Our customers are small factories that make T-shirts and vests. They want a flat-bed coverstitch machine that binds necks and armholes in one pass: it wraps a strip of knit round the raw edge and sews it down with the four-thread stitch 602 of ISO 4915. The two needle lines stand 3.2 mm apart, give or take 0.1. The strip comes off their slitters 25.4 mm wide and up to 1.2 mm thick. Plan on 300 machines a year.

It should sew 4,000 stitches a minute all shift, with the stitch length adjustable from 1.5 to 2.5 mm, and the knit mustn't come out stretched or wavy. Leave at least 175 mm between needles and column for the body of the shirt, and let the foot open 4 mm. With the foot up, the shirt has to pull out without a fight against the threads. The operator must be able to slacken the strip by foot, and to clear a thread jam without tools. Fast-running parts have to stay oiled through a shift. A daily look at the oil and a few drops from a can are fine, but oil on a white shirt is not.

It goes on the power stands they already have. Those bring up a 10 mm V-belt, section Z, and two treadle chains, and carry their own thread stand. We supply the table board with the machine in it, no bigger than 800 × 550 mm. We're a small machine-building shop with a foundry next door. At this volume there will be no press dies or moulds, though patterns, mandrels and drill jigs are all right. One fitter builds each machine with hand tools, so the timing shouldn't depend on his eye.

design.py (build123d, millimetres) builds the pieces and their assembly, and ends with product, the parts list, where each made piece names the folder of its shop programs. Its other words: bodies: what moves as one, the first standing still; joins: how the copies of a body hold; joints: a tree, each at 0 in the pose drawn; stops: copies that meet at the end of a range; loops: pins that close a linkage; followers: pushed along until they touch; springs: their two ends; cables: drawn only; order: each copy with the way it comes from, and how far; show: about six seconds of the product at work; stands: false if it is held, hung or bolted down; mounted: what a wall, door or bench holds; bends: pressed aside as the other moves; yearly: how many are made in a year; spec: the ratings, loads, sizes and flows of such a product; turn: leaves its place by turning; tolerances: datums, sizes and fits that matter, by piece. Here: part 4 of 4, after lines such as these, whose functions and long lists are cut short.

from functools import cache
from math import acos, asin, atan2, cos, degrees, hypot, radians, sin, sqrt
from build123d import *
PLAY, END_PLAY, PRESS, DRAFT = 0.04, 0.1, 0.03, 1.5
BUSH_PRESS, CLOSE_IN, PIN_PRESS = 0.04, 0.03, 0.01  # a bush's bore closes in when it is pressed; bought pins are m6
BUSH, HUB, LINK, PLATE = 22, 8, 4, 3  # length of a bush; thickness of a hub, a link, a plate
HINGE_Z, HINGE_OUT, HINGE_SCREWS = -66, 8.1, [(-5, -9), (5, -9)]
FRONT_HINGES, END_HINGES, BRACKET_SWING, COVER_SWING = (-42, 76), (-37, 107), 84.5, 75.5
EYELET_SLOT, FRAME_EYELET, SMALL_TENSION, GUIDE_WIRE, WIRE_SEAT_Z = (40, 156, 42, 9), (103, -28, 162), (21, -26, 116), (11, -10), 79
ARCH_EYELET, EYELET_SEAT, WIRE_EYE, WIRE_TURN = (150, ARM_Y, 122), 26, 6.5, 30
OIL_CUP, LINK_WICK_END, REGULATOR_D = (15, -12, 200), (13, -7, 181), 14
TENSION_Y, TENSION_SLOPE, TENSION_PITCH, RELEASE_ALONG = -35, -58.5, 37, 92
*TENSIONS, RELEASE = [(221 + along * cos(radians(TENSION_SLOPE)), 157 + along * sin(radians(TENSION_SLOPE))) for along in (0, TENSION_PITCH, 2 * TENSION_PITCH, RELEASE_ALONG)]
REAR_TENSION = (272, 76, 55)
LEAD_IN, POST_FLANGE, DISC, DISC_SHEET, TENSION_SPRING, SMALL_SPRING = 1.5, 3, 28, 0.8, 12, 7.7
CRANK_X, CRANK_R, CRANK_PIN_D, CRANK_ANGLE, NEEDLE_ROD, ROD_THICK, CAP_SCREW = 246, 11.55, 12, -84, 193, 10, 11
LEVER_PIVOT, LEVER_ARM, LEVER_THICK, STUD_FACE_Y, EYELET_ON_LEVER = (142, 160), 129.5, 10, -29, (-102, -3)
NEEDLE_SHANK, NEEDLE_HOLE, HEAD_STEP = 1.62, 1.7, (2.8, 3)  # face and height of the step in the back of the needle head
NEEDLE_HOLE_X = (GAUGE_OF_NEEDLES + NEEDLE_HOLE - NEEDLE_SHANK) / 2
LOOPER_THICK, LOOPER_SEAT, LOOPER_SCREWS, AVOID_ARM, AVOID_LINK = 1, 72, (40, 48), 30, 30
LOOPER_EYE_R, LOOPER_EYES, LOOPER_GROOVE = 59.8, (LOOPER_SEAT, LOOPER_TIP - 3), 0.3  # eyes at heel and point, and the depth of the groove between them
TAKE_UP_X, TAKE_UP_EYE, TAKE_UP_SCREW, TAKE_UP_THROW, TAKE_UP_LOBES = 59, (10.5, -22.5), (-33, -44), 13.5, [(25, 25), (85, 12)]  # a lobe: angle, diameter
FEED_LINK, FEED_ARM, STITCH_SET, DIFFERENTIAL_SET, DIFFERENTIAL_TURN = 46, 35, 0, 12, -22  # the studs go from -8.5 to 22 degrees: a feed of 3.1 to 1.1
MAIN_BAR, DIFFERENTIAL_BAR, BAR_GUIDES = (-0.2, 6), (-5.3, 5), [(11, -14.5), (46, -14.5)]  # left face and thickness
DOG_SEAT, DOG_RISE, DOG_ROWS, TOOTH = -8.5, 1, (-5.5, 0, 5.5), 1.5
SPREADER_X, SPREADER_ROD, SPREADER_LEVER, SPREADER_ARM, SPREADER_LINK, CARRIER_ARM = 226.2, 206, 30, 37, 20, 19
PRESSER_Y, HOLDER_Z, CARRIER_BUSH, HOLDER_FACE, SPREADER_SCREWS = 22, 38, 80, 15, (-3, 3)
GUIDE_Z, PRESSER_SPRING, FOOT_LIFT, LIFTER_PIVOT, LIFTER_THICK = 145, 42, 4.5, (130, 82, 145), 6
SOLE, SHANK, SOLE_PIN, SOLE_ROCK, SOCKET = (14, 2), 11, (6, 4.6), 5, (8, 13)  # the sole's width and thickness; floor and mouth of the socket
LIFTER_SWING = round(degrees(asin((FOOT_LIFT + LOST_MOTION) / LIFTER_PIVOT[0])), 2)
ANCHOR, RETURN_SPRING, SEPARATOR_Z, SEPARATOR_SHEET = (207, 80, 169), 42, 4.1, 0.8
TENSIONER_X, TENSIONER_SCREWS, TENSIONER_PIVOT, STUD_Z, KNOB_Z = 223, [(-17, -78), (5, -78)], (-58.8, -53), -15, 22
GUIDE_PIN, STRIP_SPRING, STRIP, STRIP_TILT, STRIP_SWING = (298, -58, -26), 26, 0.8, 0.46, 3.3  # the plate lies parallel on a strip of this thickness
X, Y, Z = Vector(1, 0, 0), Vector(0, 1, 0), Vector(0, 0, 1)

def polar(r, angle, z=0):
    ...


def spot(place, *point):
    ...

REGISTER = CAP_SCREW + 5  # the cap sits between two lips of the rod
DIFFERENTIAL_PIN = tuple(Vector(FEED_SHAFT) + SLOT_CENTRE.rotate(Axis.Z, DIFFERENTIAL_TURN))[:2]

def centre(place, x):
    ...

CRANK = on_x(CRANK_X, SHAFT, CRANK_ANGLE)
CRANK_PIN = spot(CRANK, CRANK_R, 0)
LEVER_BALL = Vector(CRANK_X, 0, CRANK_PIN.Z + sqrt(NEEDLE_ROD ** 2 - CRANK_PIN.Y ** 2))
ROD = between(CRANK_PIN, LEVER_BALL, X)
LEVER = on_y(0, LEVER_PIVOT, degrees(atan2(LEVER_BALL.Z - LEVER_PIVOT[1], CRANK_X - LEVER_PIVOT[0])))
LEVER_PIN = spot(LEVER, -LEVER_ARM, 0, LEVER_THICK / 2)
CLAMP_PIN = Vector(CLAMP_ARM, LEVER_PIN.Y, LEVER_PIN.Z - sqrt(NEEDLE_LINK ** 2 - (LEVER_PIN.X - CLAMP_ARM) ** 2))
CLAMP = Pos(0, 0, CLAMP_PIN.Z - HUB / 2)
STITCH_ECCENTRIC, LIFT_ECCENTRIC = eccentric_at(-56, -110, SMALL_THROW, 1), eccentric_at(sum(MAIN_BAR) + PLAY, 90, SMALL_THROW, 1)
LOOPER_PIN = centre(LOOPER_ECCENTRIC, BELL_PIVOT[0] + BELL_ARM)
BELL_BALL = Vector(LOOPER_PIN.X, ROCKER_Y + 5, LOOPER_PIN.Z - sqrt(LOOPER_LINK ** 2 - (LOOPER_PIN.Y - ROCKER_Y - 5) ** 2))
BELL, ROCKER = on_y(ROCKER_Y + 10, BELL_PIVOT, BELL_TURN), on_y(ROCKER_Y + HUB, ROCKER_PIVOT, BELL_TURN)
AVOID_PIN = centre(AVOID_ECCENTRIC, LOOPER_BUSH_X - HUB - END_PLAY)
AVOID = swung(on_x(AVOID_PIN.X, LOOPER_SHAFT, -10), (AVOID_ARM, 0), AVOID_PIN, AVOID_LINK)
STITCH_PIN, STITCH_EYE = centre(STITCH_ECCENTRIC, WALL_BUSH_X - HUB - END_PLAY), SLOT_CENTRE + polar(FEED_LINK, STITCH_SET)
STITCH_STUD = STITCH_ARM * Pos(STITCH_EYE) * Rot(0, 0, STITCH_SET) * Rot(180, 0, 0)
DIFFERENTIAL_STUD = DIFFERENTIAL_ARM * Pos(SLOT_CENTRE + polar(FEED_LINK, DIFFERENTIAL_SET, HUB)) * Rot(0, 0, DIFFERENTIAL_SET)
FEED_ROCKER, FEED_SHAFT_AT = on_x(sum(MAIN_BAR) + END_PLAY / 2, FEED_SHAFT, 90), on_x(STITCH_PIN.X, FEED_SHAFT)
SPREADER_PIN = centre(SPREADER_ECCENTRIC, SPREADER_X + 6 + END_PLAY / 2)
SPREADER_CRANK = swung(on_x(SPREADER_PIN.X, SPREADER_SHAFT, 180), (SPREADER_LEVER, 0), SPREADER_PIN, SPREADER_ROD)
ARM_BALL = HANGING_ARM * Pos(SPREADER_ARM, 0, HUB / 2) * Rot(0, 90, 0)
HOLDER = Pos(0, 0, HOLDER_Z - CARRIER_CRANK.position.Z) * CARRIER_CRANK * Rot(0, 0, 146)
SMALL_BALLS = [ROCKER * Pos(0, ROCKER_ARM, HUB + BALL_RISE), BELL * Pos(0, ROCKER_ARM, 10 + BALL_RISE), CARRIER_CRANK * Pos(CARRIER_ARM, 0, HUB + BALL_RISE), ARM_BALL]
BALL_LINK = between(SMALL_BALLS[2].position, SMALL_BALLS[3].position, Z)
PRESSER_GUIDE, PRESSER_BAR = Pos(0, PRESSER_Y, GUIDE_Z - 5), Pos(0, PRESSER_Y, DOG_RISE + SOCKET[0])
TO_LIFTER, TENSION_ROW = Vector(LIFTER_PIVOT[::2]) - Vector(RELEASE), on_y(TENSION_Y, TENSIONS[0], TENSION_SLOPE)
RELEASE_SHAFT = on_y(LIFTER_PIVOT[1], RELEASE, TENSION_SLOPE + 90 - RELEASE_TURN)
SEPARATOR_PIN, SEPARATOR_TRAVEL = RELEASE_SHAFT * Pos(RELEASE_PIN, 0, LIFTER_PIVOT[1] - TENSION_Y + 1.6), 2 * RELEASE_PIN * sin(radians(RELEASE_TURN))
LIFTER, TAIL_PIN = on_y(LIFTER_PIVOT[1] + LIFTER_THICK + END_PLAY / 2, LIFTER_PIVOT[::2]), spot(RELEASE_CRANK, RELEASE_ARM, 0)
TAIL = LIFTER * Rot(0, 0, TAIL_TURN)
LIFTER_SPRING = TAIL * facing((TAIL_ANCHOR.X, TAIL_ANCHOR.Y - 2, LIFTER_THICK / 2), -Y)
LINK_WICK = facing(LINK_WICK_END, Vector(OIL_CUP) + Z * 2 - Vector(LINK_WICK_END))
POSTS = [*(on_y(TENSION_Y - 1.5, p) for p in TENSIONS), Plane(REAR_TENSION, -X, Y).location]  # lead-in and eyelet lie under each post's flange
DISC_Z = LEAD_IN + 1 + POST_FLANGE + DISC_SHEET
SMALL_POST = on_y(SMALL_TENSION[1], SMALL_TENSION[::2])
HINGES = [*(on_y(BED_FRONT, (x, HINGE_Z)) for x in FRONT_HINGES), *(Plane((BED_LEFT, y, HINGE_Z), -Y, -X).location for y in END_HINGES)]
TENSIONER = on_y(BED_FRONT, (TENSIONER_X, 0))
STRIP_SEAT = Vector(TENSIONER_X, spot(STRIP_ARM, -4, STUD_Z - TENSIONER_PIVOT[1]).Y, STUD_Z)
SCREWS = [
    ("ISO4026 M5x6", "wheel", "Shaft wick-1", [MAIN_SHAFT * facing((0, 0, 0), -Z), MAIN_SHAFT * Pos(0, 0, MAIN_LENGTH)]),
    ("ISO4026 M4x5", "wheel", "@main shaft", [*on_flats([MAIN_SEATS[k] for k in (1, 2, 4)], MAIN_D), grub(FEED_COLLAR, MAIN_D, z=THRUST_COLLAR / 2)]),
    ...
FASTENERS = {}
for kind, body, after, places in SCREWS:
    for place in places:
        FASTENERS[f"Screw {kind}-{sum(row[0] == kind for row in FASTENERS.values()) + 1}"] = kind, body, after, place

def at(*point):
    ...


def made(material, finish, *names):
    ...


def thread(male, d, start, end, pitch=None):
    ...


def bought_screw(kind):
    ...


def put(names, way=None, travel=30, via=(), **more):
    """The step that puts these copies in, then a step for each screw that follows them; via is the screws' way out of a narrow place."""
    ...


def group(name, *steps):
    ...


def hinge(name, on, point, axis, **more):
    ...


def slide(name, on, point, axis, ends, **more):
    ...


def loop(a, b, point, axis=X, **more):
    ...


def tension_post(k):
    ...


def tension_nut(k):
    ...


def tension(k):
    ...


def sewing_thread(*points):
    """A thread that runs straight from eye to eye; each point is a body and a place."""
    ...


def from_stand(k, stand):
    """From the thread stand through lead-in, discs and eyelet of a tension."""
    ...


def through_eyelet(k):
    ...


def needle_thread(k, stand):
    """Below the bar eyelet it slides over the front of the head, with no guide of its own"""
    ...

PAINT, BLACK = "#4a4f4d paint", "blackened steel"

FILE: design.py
BODIES = {
    "frame": ["Bed-1"],
    "wheel": ["Crankshaft-1", "Main shaft-1", "Coupling-1", "Handwheel-1", "Take-up-1", "Small eccentric-1", "Small eccentric-2", "Small eccentric-3", "Large eccentric-1", "Large eccentric-2",
              "Thrust collar-1", "Feed collar-1", "Shaft wick-1"],
    "needle rod": ["Needle rod-1", "Rod cap-1", "Lever race-1"],
    "needle lever": ["Needle lever-1", "Rock bush-8", "Lever pin-1", "Lever eyelet-1"],
    "lever ball": ["Lever ball-1"],
    "needle link": ["Needle link-1"],
    "needle bar": ["Needle bar-1", "Bar clamp-1", "Needle head-1", "Needle-1", "Needle-2", "Bar eyelet-1"],
    "looper link": ["Looper link-1", "Large race-1"],
    "bell crank": ["Bell crank-1", "Cross shaft-1", "Ball pin-1", "Small ball-2", "Ball spacer-2"],
    "bell ball": ["Large ball-1"],
    "looper rod": ["Looper rod-1", "Small race-1", "Small race-2"],
    "avoid link": ["Avoid link-1"],
    "looper shaft": ["Looper shaft-1", "Rocker frame-1", "Avoid arm-1", "Collar-1", "Rocker washer-1", "Rocker washer-2", "Rocker spring-1"],
    "rocker": ["Looper rocker-1", "Looper-1", "Looper clamp-1", "Small ball-1", "Ball spacer-1"],
    "stitch link": ["Stitch link-1"],
    "feed shaft": ["Feed shaft-1", "Feed rocker-1", "Collar-2", *(f"{name}-{k}" for name in ("Slotted arm", "Ferrule", "Slot nut") for k in (1, 2))],
    "feed bar": ["Main feed bar-1", "Main dog-1"],
    "lift block": ["Lift block-1"],
    "differential bar": ["Differential bar-1", "Differential dog-1"],
    "differential link": ["Differential link-1"],
    "spreader rod": ["Spreader rod-1"],
    "spreader shaft": ["Spreader shaft-1", "Spreader lever-1", "Spreader arm-1", "Small ball-4", "Ball spacer-4", "Ball spacer-5"],
    "ball link": ["Spreader link-1", "Small race-3", "Small race-4"],
    "carrier": ["Carrier-1", "Carrier crank-1", "Spreader holder-1", "Spreader-1", "Small ball-3", "Ball spacer-3"],
    "presser": ["Presser bar-1", "Presser guide-1", "Lifter pin-1", "Foot shank-1", "Sole pin-1"],
    "sole": ["Presser foot-1"],
    "lifter": ["Lifter lever-1"],
    "release shaft": ["Release shaft-1", "Release crank-1", "Release pin-1"],
    "separator": ["Separator-1"],
    **{f"disc {k}": [f"Tension disc-{2 * k}"] for k in (1, 2, 3)},
    "strip arm": ["Tensioner arm-1", "Tension plate-1", "Dome nut-1"],
    "swing bracket": ["Swing bracket-1", "Ledge-1", "Folder bracket-1", "Folder-1", "Catch pin-2"],
    "end cover": ["End cover-1", "Catch pin-1"],
}
PIECES = {
    **made("cast iron", PAINT, "Bed", "Arm", "Handwheel"),
    **made("cast iron", "cast iron", "Lift block"),
    **made("aluminium A356", PAINT, "Head cover", "Top cover", "End cover", "Belt guard"),
    **made("cork", "cork", "Head gasket", "Top gasket", "Lid gasket", "Housing gasket"),
    **made("steel DC01", PAINT, "Cloth plate", "Slide cover", "Swing bracket", "Tray"),
    **made("steel DC01", BLACK, "Plate support", "Reservoir lid", "Tension support", "Tension plate"),
    **made("steel DC01", "nickel", "Tension disc", "Small disc"),
    **made("mild steel S235", "nickel", "Tensioner base"),
    **made("stainless steel 304", "stainless steel", "Lead-in", "Tension eyelet", "Frame eyelet", "Small eyelet", "Take-up eyelet", "Bar eyelet", "Lever eyelet", "Guide wire", "Guide pin", "Spreader",
           "Separator"),
    **made("nickel silver", "nickel", "Folder"),
    **made("mild steel S235", PAINT, "Ledge", "Folder bracket"),

    **made("mild steel S235", BLACK, "Hinge block", "Bar clamp", "Bell crank", "Rocker frame", "Avoid arm", "Slotted arm", "Feed rocker", "Differential bar", "Spreader lever",
           "Spreader arm", "Carrier crank", "Spreader holder", "Presser guide", "Lifter lever", "Tensioner arm", "Release crank"),
    **made("steel C45", BLACK, "Looper rod", "Spreader link", "Looper clamp", "Foot shank"),
    **made("free-cutting steel 11SMnPb30", BLACK, "Coupling", "Collar", "Bearing housing", "Ball spacer", "Regulator", "Slide knob", "Tension post", "Tension nut",
           "Thrust collar", "Release shaft", "Catch pin"),
    **made("free-cutting steel 11SMnPb30", "nickel", "Needle head", "Take-up", "Pin sleeve"),
    **made("hardened shaft steel", "steel", "Main shaft", "Looper shaft", "Feed shaft", "Spreader shaft", "Needle bar", "Presser bar", "Ball pin"),
    **made("alloy steel 42CrMo4", "steel", "Crankshaft", "Lever pin", "Lever stud", "Cross shaft", "Ferrule", "Small eccentric", "Large eccentric"),
    **made("tool steel O1", "steel", "Looper", "Main dog", "Differential dog", "Throat plate", "Presser foot", "Needle guard"),
    **made("phosphor bronze", "bronze", "Main bush", "Rock bush", "Bar bush", "Carrier bush", "Needle link", "Looper link", "Looper rocker", "Avoid link",
           "Stitch link", "Differential link", "Main feed bar", "Feed collar"),
    **made("alloy steel 42CrMo4", "steel", "Carrier"),
    **made("aluminium 7075-T6", "aluminium", "Needle lever", "Needle rod", "Rod cap", "Spreader rod"),
    **made("spring steel", "steel", "Presser spring", "Tension spring", "Small spring", "Strip spring", "Return spring"),
    "Catch spring": {"folder": "catch_spring", "material": "spring steel", "finish": BLACK, "flexible": True},
    **made("plywood", "#e4e1d8 paint", "Table board"),
    **made("beech", "black paint", "Table plug"),
    **{name: {"bought": kind} for name, kind in (("Hinge pin", "ISO2338 4x30"), ("Dowel", "ISO2338 6x20"), ("Lifter pin", "ISO2338 6x60"), ("Wave washer", "DIN137 M4"), ("Washer", "ISO7089 M4"),
                                                 ("Lock nut", "ISO4032 M4"), ("Dome nut", "DIN1587 M3"), ("Spring stud", "ROD M5x50"), ("Stud nut", "ISO4035 M5"),
                                                 ("Pivot nut", "ISO4032 M6"), ("Rocker washer", "ISO7089 M8"), ("Support dowel", "ISO2338 3x8"), ("Sole pin", "ISO2338 2x14"),
                                                 ("Release pin", "ISO2338 2x6"), ("Magnet", "MAGNET 6x2"))},
    **{f"{size} {part}": {"bought": f"spherical plain bearing {kind}", "material": "steel", "finish": "steel"} for size, kind in (("Small", "GE4"), ("Large", "GE6"), ("Lever", "GE8")) for part in ("ball", "race")},
    **{name: {"bought": f"wool felt wick {size}", "material": "felt", "finish": "felt"}
       for name, size in (("Sump wick", "5.2x36"), ("Shaft wick", "4.2x225"), ("Stud wick", "5.2x66"), ("Link wick", "3.7x22"), ("Oil felt", "3.7x8"))},
    "Nut insert": {"bought": "polyurethane locking pellet 2.1x4.2", "material": "TPU", "finish": "black plastic"},
    "Slot nut": {"bought": "T-nut DIN 508 M4 for slot 5", "material": "steel", "finish": BLACK, "threads": [thread(False, 4, (0, 0, -3), (0, 0, 3.5))]},
    "Rocker spring": {"bought": "curved spring washer DIN 137 A8", "material": "spring steel", "finish": BLACK, "flexible": True},
    "Needle": {"bought": "sewing machine needle type 121 GS size 80", "material": "steel", "finish": "chrome"},
    "Shaft seal": {"bought": "rotary shaft seal 14x30x7 NBR", "material": "rubber NBR", "finish": "black rubber"},
    "Isolator": {"bought": "rubber buffer 20x15 with two studs M6x10", "material": "rubber NBR", "finish": "black rubber", "threads": [thread(True, 6, (0, 0, 0), (0, 0, 10))]},
    "Oil plug": {"bought": "screw plug M12x1.5 with seal", "material": "steel", "finish": BLACK, "threads": [thread(True, 12, (0, 0, 0), (0, 0, -7), 1.5)]},
    "Sight gauge": {"bought": "oil sight glass M16x1.5", "material": "acrylic", "finish": "clear", "threads": [thread(True, 16, (0, 0, 0), (0, 0, -9), 1.5)]},
    **{f"Screw {kind}": bought_screw(kind) for kind, *_ in SCREWS},
}
for name, threads in {
    "Arm": [thread(False, REGULATOR_D, (0, PRESSER_Y, 213), (0, PRESSER_Y, 186), 1), thread(False, 5, REAR_TENSION, Vector(REAR_TENSION) - Y * 12), thread(False, 3, (*GUIDE_WIRE, WIRE_SEAT_Z), (*GUIDE_WIRE, WIRE_SEAT_Z + 7)),
            *(thread(False, 5, (x, TENSION_Y, z), (x, TENSION_Y + 12, z)) for x, z in TENSIONS)],
    "Guide wire": [thread(True, 3, (0, 0, 0), (0, 0, -6))],
    "Regulator": [thread(True, REGULATOR_D, (0, 0, 0), (0, 0, 27), 1)],
    "Tension post": [thread(True, 5, (0, 0, 0), (0, 0, 7.5)), thread(True, 5, (0, 0, 35), (0, 0, 21))],
    "Tension nut": [thread(False, 5, (0, 0, 0), (0, 0, 7))],
    "Lever eyelet": [thread(True, 3, (0, 0, 0), (0, 0, 8))], "Needle lever": [thread(False, 3, (*EYELET_ON_LEVER, -LEVER_THICK / 2), (*EYELET_ON_LEVER, LEVER_THICK / 2))],
    "Guide pin": [thread(True, 4, (0, 0, 0), (0, 0, 8))], "Pin sleeve": [thread(False, 4, (-3, 0, 14), (-3, 0, 0))],
    "Tensioner base": [thread(False, 4, spot(TENSIONER.inverse(), GUIDE_PIN), spot(TENSIONER.inverse(), Vector(GUIDE_PIN) - Z * PLATE))],
}.items():
    PIECES[name]["threads"] = threads

product = {
    "name": "Industrial two-needle coverstitch sewing machine with binder",
    "yearly": 300,
    "pieces": PIECES,
    "bodies": {body: names + [name for name, row in FASTENERS.items() if row[1] == body] for body, names in BODIES.items()},
    "joins": [
        *([name, host, "press"] for host, names in {
            "Bed-1": ["Main bush-1", "Main bush-2", "Main bush-3", *(f"Rock bush-{k}" for k in range(1, 6)), "Dowel-1", "Dowel-2", "Support dowel-1", "Support dowel-2",
                      "Sump wick-1", "Sump wick-2", *(f"Oil felt-{k}" for k in range(1, 6))],
            "Arm-1": ["Rock bush-6", "Rock bush-7", "Bar bush-1", "Bar bush-2", "Carrier bush-1", "Oil felt-6", "Link wick-1"], "Main shaft-1": ["Shaft wick-1"], "Lever stud-1": ["Stud wick-1"],
            "Bearing housing-1": ["Main bush-4", "Main bush-5", "Shaft seal-1"], "Needle lever-1": ["Rock bush-8", "Lever pin-1"], "Bell crank-1": ["Ball pin-1"],
            "Needle rod-1": ["Lever race-1"], "Looper link-1": ["Large race-1"], "Looper rod-1": ["Small race-1", "Small race-2"], "Spreader link-1": ["Small race-3", "Small race-4"],
            "Presser guide-1": ["Lifter pin-1"], "Slide cover-1": ["Slide knob-1"], **{f"Hinge block-{k}": [f"Hinge pin-{k}"] for k in range(1, 5)},
            "Foot shank-1": ["Sole pin-1"], "Release shaft-1": ["Release pin-1"], "End cover-1": ["Catch pin-1"], "Swing bracket-1": ["Catch pin-2"],
            **{f"Tension nut-{k}": [f"Nut insert-{k}"] for k in range(1, 6)},
        }.items() for name in names),
        ["Avoid arm-1", "Looper shaft-1", "clamp"],
        ["Folder-1", "Folder bracket-1", "solder"],
        ["Magnet-1", "Plate support-1", "glue"], ["Magnet-2", "Reservoir lid-1", "glue"],
        ["Slide cover-1", "Magnet-1", "magnet"], ["Slide cover-1", "Magnet-2", "magnet"],
        *([f"Isolator-{k}", "Tray-1", "rests"] for k in range(1, 5)), *([f"Table plug-{k}", "Table board-1", "glue"] for k in (1, 2, 3)),
    ],
    # Stitch length, differential feed, regulator, tension nuts and folder are set by hand and stand here as set, with no joints of their own
    "joints": [
        hinge("wheel", "frame", CRANK.position, X),
        hinge("needle rod", "wheel", CRANK_PIN, X),
        hinge("needle lever", "frame", LEVER.position, Y),
        slide("lever ball", "needle lever", LEVER_BALL, Plane(LEVER).x_dir, [-0.7, 1]),
        hinge("needle link", "needle lever", LEVER_PIN, Y),
        slide("needle bar", "frame", CLAMP.position, Z, [-30, 0]),
        hinge("looper link", "wheel", LOOPER_PIN, X),
        hinge("bell crank", "frame", BELL.position, Y),
        slide("bell ball", "bell crank", BELL_BALL, Plane(BELL).x_dir, [-1, 1]),
        {**hinge("looper rod", "bell crank", SMALL_BALLS[1].position, X), "type": "ball", "range": {"tilt": [-16, 16], "lean": [-30, 30], "turn": [-16, 16]}},
        hinge("avoid link", "wheel", AVOID_PIN, X),
        hinge("looper shaft", "frame", AVOID.position, X),
        hinge("rocker", "looper shaft", ROCKER.position, Y),
        hinge("stitch link", "wheel", STITCH_PIN, X),
        hinge("feed shaft", "frame", FEED_ROCKER.position, X),
        hinge("feed bar", "feed shaft", spot(FEED_ROCKER, FEED_ARM, 0), X),
        slide("lift block", "feed bar", centre(LIFT_ECCENTRIC, 3), Y, [-3, 3]),
        slide("differential bar", "feed bar", (0, *BAR_GUIDES[0]), Y, [-1.5, 1.5]),
        hinge("differential link", "feed shaft", DIFFERENTIAL_STUD.position, X),
        hinge("spreader rod", "wheel", SPREADER_PIN, X),
        hinge("spreader shaft", "frame", SPREADER_CRANK.position, X),
        {**hinge("ball link", "spreader shaft", ARM_BALL.position, Plane(BALL_LINK).x_dir), "type": "ball", "range": {"tilt": [-30, 30], "lean": [-24, 7], "turn": [-16, 16]}},  # a GE4 tips 16 each way, and turns freely about its screw
        hinge("carrier", "frame", HOLDER.position, Z),
        slide("presser", "frame", PRESSER_GUIDE.position, Z, [0, FOOT_LIFT]),  # it also sinks by DOG_RISE to the throat plate whenever the dogs do
        hinge("sole", "presser", (0, SOLE_PIN[0], SOLE_PIN[1] + DOG_RISE), X, range=[-SOLE_ROCK, SOLE_ROCK], after={"lifter": LIFTER_SWING}, holds_by="load"),
        hinge("lifter", "frame", LIFTER_PIVOT, Y, range=[0, LIFTER_SWING]),
        hinge("release shaft", "frame", RELEASE_SHAFT.position, -Y),
        slide("separator", "frame", spot(TENSION_ROW, TENSION_PITCH, 0, SEPARATOR_Z), -Plane(TENSION_ROW).x_dir, [0, SEPARATOR_TRAVEL]),
        *(slide(f"disc {k + 1}", "frame", spot(POSTS[k], 0, 0, DISC_Z), -Y, [0, 0.9]) for k in range(3)),
        hinge("strip arm", "frame", (TENSIONER_X, *TENSIONER_PIVOT), X, range=[0, STRIP_SWING]),
        hinge("swing bracket", "frame", spot(HINGES[0], 0, 0, HINGE_OUT), X, range=[0, BRACKET_SWING], holds_by=["Catch spring-2", "Catch pin-2"]),
        hinge("end cover", "frame", spot(HINGES[2], 0, 0, HINGE_OUT), -Y, range=[0, COVER_SWING], holds_by=["Catch spring-1", "Catch pin-1"]),
    ],
    "stops": [{"joint": joint, "at": end, "between": pair} for joint, end, *pair in (
        ("presser", 0, "Presser foot-1", "Main dog-1"), ("presser", FOOT_LIFT, "Lifter pin-1", "Arm-1"),
        ("lifter", 0, "Separator-1", "Tension post-1"), ("lifter", LIFTER_SWING, "Lifter lever-1", "Lifter pin-1"),
        ("sole", -SOLE_ROCK, "Presser foot-1", "Foot shank-1"), ("sole", SOLE_ROCK, "Presser foot-1", "Foot shank-1"),
        ("strip arm", 0, "Tension plate-1", "Tensioner base-1"), ("strip arm", STRIP_SWING, "Tensioner arm-1", "Tensioner base-1"),
        ("swing bracket", 0, "Swing bracket-1", "Throat plate-1"), ("swing bracket", BRACKET_SWING, "Swing bracket-1", "Table board-1"),
        ("end cover", 0, "End cover-1", "Cloth plate-1"), ("end cover", COVER_SWING, "End cover-1", "Table board-1"))],

    "loops": [
        loop("needle rod", "lever ball", LEVER_BALL, type="ball"), loop("needle link", "needle bar", CLAMP_PIN, Y),
        loop("looper link", "bell ball", BELL_BALL, type="ball"), loop("looper rod", "rocker", SMALL_BALLS[0].position, type="ball"),
        loop("avoid link", "looper shaft", spot(AVOID, AVOID_ARM, 0)), loop("stitch link", "feed shaft", STITCH_STUD.position),
        loop("lift block", "wheel", centre(LIFT_ECCENTRIC, 3)), loop("differential link", "differential bar", (DIFFERENTIAL_BAR[0], *DIFFERENTIAL_PIN)),
        loop("spreader rod", "spreader shaft", spot(SPREADER_CRANK, SPREADER_LEVER, 0)), loop("ball link", "carrier", SMALL_BALLS[2].position, type="ball"),
        loop("lifter", "release shaft", TAIL_PIN + Y * 3, Y, type="slot", along=list(Plane(TAIL).x_dir)),
        loop("separator", "release shaft", spot(SEPARATOR_PIN, 0, 0, 2.9), Y, type="slot", along=list(Plane(TENSION_ROW).y_dir)),
    ],
    "followers": [
        {"joint": "presser", "between": ["Lifter pin-1", "Lifter lever-1"], "toward": -1},
        *({"joint": f"disc {k}", "between": [f"Tension disc-{2 * k}", "Separator-1", f"Tension disc-{2 * k - 1}"], "toward": -1} for k in (1, 2, 3)),
    ],
    "bends": [["Catch spring-1", "Catch pin-1"], ["Catch spring-2", "Catch pin-2"]],
    "springs": [
        {"copy": "Presser spring-1", "from": ["presser", at(0, PRESSER_Y, GUIDE_Z + 5)], "to": ["frame", at(0, PRESSER_Y, GUIDE_Z + 5 + PRESSER_SPRING)]},
        {"copy": "Strip spring-1", "from": ["strip arm", at(STRIP_SEAT)], "to": ["frame", at(STRIP_SEAT - Y * STRIP_SPRING)]},
        {"copy": "Return spring-1", "from": ["frame", at(LIFTER_SPRING.position)], "to": ["lifter", at(spot(LIFTER_SPRING, 0, 0, RETURN_SPRING))]},
        # The discs of the cover thread part only by its thickness; here they belong to the frame
        *({"copy": f"Tension spring-{k + 1}", "from": [f"disc {k + 1}" if k < 3 else "frame", at(spot(post, 0, 0, DISC_Z + DISC_SHEET))], "to": ["frame", at(spot(post, 0, 0, DISC_Z + DISC_SHEET + TENSION_SPRING))]}
          for k, post in enumerate(POSTS)),
        {"copy": "Small spring-1", "from": ["frame", at(spot(SMALL_POST, 0, 0, 1.8 + 2 * DISC_SHEET))], "to": ["frame", at(spot(SMALL_POST, 0, 0, 11 + END_PLAY))]},
    ],
    "cables": [
        needle_thread(0, 320), needle_thread(1, 358),
        sewing_thread(*from_stand(2, (382, -20, 253)), *through_eyelet(1),
                      *(("frame", (TAKE_UP_X + x, *TAKE_UP_EYE)) for x in (8, -8)), ("rocker", spot(ROCKER, polar(LOOPER_EYE_R, LOOPER_EYES[0], -1.4))),
                      *(("rocker", spot(ROCKER, polar(LOOPER_EYE_R, LOOPER_EYES[0] + k / 4 * (LOOPER_EYES[1] - LOOPER_EYES[0]), -0.05))) for k in range(5)),
                      ("rocker", spot(ROCKER, polar(LOOPER_EYE_R, LOOPER_EYES[1], -1.4)))),
        sewing_thread(*from_stand(3, (421, 85, 228)), *through_eyelet(2)[::-1],
                      *(("frame", p) for p in (spot(SMALL_POST, polar(11.5, 10, 6)), spot(SMALL_POST, 5, -7, 2.6), Vector(*GUIDE_WIRE, 21) + polar(WIRE_EYE, WIRE_TURN)))),
    ],
    "order": sum([
        put("Bed-1"), put("Isolator-1, Isolator-2, Isolator-3, Isolator-4", -Z, 10), put("Dowel-1, Dowel-2, Support dowel-1, Support dowel-2", Z, 12),
        put("Main bush-1, Main bush-2, Rock bush-1, Rock bush-2, Rock bush-3, Rock bush-4", -X, 24), put("Main bush-3", X, 24), put("Rock bush-5", Y, 24),
        put("Sump wick-1, Sump wick-2", Z, 72), put("Oil felt-1, Oil felt-2", -Y, 18), put("Oil felt-3, Oil felt-4, Oil felt-5", Z, 12),
        put("Oil plug-2", -Y, 10), put("Oil plug-3", X, 10), put("Sight gauge-1", -Y, 18),
        # Feed
        group("feed bars", put("Main feed bar-1"), put("Feed rocker-1", X, 10), put("Differential bar-1", -X, 10), put("Lift block-1", X, 8), put("Small eccentric-2", X, 8),
              put("Differential link-1", -X, 8), put("Ferrule-2", -X, 8), put("Slotted arm-2", -X, 10), put("Slot nut-2", -X, 8)),
        put("@feed bars", Z, 80), put("Slotted arm-1", Z, 70), put("Feed shaft-1", -X, 120, via=[Y * 12, Z * 70]), put("Collar-2", X, 10),
        # Looper
        group("looper link", put("Looper link-1"), put("Large race-1, Large ball-1", X, 8), put("Large eccentric-1", -X, 8)),
        group("bell crank", put("Bell crank-1"), put("Ball pin-1", Plane(BELL).x_dir, 12), put("@looper link", Plane(BELL).x_dir, 14)), put("@bell crank", Z, 90), put("Cross shaft-1", -Y, 55),
        put("Collar-1", [Y * -2, Z * 70]), put("Rocker frame-1", [X * 8, Z * 70]),
        group("avoid link", put("Avoid link-1"), put("Small eccentric-3", -X, 8), put("Avoid arm-1", X, 8)), put("@avoid link", Z, 70), put("Looper shaft-1", -X, 130),
        group("rocker", put("Looper rocker-1"), put("Looper-1", Y, 5), put("Looper clamp-1", Y, 5)), put("@rocker", [X * 8, Z * 80]),
        *(put(name, [Y * 4.3, X * 15, Z * 80], via=[Y * 9, X * 15, Z * 80]) for name in ("Rocker washer-1", "Rocker spring-1", "Rocker washer-2")),
        group("looper rod", put("Looper rod-1"), put("Small race-1, Small ball-1", -Y, 8), put("Small race-2, Small ball-2", -Y, 8)),
        put("Take-up eyelet-1", Z, 50), put("Ball spacer-1, Ball spacer-2", -Y, 25), put("@looper rod", -Y, 25),
        put("Take-up-1", Z, 60), put("Thrust collar-1", Z, 60), put("Feed collar-1", [X * -7, Z * 60]), put("Coupling-1", Z, 60),
        group("main shaft", put("Main shaft-1"), put("Shaft wick-1", -X, 235)), put("@main shaft", -X, 250), put("Small eccentric-1", -X, 24),
        put("Slot nut-1", X, 8), put("Ferrule-1", -X, 10), put("Stitch link-1", -X, 16),
        put("Needle guard-1", Z, 30), put("Catch spring-1", Z, 10), put("Main dog-1", Z, 10), put("Differential dog-1", Z, 10),
        # Crank chamber
        group("spreader rod", put("Spreader rod-1"), put("Large eccentric-2", -X, 8), put("Spreader lever-1", X, 10)), put("@spreader rod", Z, 70), put("Crankshaft-1", X, 150),
        put("Rod cap-1", Z, 50, turn={"at": at(CRANK_PIN), "axis": list(X), "angle": 180}),
        group("needle rod", put("Needle rod-1"), put("Lever race-1, Lever ball-1", X, 10)), put("@needle rod", Plane(ROD).x_dir, 60, via=[Plane(ROD).x_dir * 50]),
        group("housing", put("Bearing housing-1"), put("Main bush-4", -X, 24), put("Main bush-5", X, 32), put("Shaft seal-1", X, 10), put("Housing gasket-1", -X, 60)), put("@housing", X, 120),
        put("Lid gasket-1", Z, 10), put("Reservoir lid-1", Z, 10), put("Magnet-2", Z, 5),
        group("support", put("Plate support-1"), put("Catch spring-2", -Z, 5), put("Magnet-1", Z, 5)), put("@support", Z, 15), put("Throat plate-1", Z, 10), put("Cloth plate-1", Z, 10),
        group("slide", put("Slide cover-1"), put("Slide knob-1", Z, 5)), put("@slide", Z, 10),
        # Arm
        group("arm", put("Arm-1"), put("Rock bush-6", -X, 24), put("Rock bush-7", [X * 24, Y * -15, Z * 50]), put("Bar bush-1", -Z, 30), put("Bar bush-2", Z, 30), put("Carrier bush-1", -Z, 85),
              put("Guide wire-1", -Z, 20), put("Frame eyelet-3", -Z, 10), put("Oil felt-6", Z, 35), put("Link wick-1", Plane(LINK_WICK).z_dir, 30)), put("@arm", Z, 220),
        put("Spreader shaft-1", -X, 260),
        group("needle lever", put("Needle lever-1"), put("Rock bush-8", Y, 20), put("Lever pin-1", Plane(LEVER).x_dir, 26), put("Needle link-1", -Y, 6)),
        put("@needle lever", [Plane(LEVER).x_dir * -14, X * -260]), put("Collar-3", [Y * 2, X * -170]), put("Lever stud-1", -Y, 100), put("Stud wick-1", Y, 70), put("Lever eyelet-1", -Y, 32),
        put("Bar clamp-1", -X, 40), put("Needle bar-1", Z, 170), put("Bar eyelet-1", Z, 5), put("Needle head-1", [Z * -9, Y * -40]),
        put("Needle-1", [Z * -7, Y * -40]), put("Needle-2", [Z * -9.5, Y * -40]),
        put("Carrier crank-1", -X, 30), put("Carrier-1", Z, 185), put("Presser guide-1", -X, 40), put("Spreader arm-1", -X, 10), put("Spreader holder-1", [Z * -9, Y * 60]), put("Spreader-1", Plane(HOLDER).x_dir, 10),
        group("foot", put("Presser foot-1"), put("Foot shank-1", Z, 8), put("Sole pin-1", X, 16)),
        put("Presser spring-1", Z, 70), put("@foot", -X, 50), put("Presser bar-1", Z, 215), put("Regulator-1", Z, 25), put("Lifter pin-1", Y, 62),
        group("ball link", put("Spreader link-1"), put("Small race-3, Small ball-3", Z, 8), put("Small race-4, Small ball-4", Z, 8)),
        put("Ball spacer-3, Ball spacer-4", -X, 20), put("@ball link", -X, 30), put("Ball spacer-5", -X, 20),
        # Covers, tensions and attachments
        put("Head gasket-1", -X, 25), put("Head cover-1", -X, 25), put("Top gasket-1", Z, 10), put("Top cover-1", Z, 25), put("Oil plug-1", Z, 15),
        put("Belt guard-1", Z, 60), put("Handwheel-1", X, 50), put("Tension support-1", -Y, 5),
        group("release shaft", put("Release shaft-1"), put("Release pin-1", -Y, 5)), put("@release shaft", -Y, 122), put("Release crank-1", Y, 10), put("Lifter lever-1", Y, 10), put("Return spring-1", X, 15),
        *map(tension_post, range(4)), put("Separator-1", -Y, 30), *map(tension, range(4)),
        put("Frame eyelet-1, Frame eyelet-2", -Y, 5), *(put(name, -Y, 10) for name in ("Small eyelet-1", "Washer-1", "Small disc-1", "Small disc-2", "Small spring-1")),
        put("Hinge block-1, Hinge block-2", -Y, 10), put("Hinge block-3, Hinge block-4", -X, 10),
        group("folder", put("Folder bracket-1"), put("Folder-1", -Y, 20)),
        group("swing bracket", put("Swing bracket-1"), put("Catch pin-2", -Z, 5), put("Ledge-1", Y, 10), put("@folder", Z, 40)), put("@swing bracket", -Y, 50),
        put("Wave washer-1", -Y, 12), put("Hinge pin-1", -X, 36), put("Hinge pin-2", X, 36),
        group("end cover", put("End cover-1"), put("Catch pin-1", -Z, 5)), put("@end cover", -X, 55), put("Hinge pin-3", -Y, 32), put("Hinge pin-4", Y, 32),
        put("Tensioner base-1", -Y, 10), put("Spring stud-1", -Y, 10), put("Stud nut-1", -Y, 45),
        group("strip arm", put("Tensioner arm-1"), put("Tension plate-1", Y, 5), put("Dome nut-1", -Y, 6)), put("@strip arm", -Y, 45), put("Pivot nut-1", X, 8),
        put("Strip spring-1", -Y, 32), tension_nut(4), put("Guide pin-1", Z, 10), put("Lock nut-1", -Z, 8),
        group("pin sleeve", put("Pin sleeve-1"), put("Guide pin-2", Z, 10)), put("@pin sleeve", Z, 82),
        group("table", put("Table board-1"), put("Table plug-1, Table plug-2, Table plug-3", Z, 14), put("Tray-1", -Z, 10)), put("@table", -Z, 60),  # the head is lowered into the table
    ], []),
    "show": [{"move": {"wheel": 1440}, "seconds": 4, "steady": True}, {"move": {"lifter": LIFTER_SWING, "swing bracket": BRACKET_SWING, "end cover": COVER_SWING}, "seconds": 1},
             {"move": {"lifter": 0, "swing bracket": 0, "end cover": 0}, "seconds": 1}],
    # Motor, V-belt, treadles, chains and thread stand belong to the power table
    "spec": {"rpm": 4500, "work": [{"drive": "wheel", "by": "motor", "out": "needle bar", "travel": 28, "newtons": 30, "rated": 850}], "loads": [{"joint": "wheel", "newton_metres": 6}]},
    "tolerances": {
        **{name: {"features": [{"at": [(d + BUSH_PRESS) / 2, 0, BUSH / 2], "size": "js6"}]} for name, d in (("Main bush", 18), ("Rock bush", 14), ("Bar bush", 12), ("Carrier bush", 16))},
        **{name: {"features": [{"at": [-4, y, ROD_THICK / 2], "place": 0.015} for y in (-half, half)]} for name, half in (("Needle rod", REGISTER), ("Rod cap", REGISTER - PLAY / 2))},
        "Needle head": {"features": [{"at": [x, NEEDLE_HOLE / 2, 1], "size": "H10"} for x in (-NEEDLE_HOLE_X, NEEDLE_HOLE_X)]},
    },
    "stands": False,
    "mounted": ["Table board-1"],
}
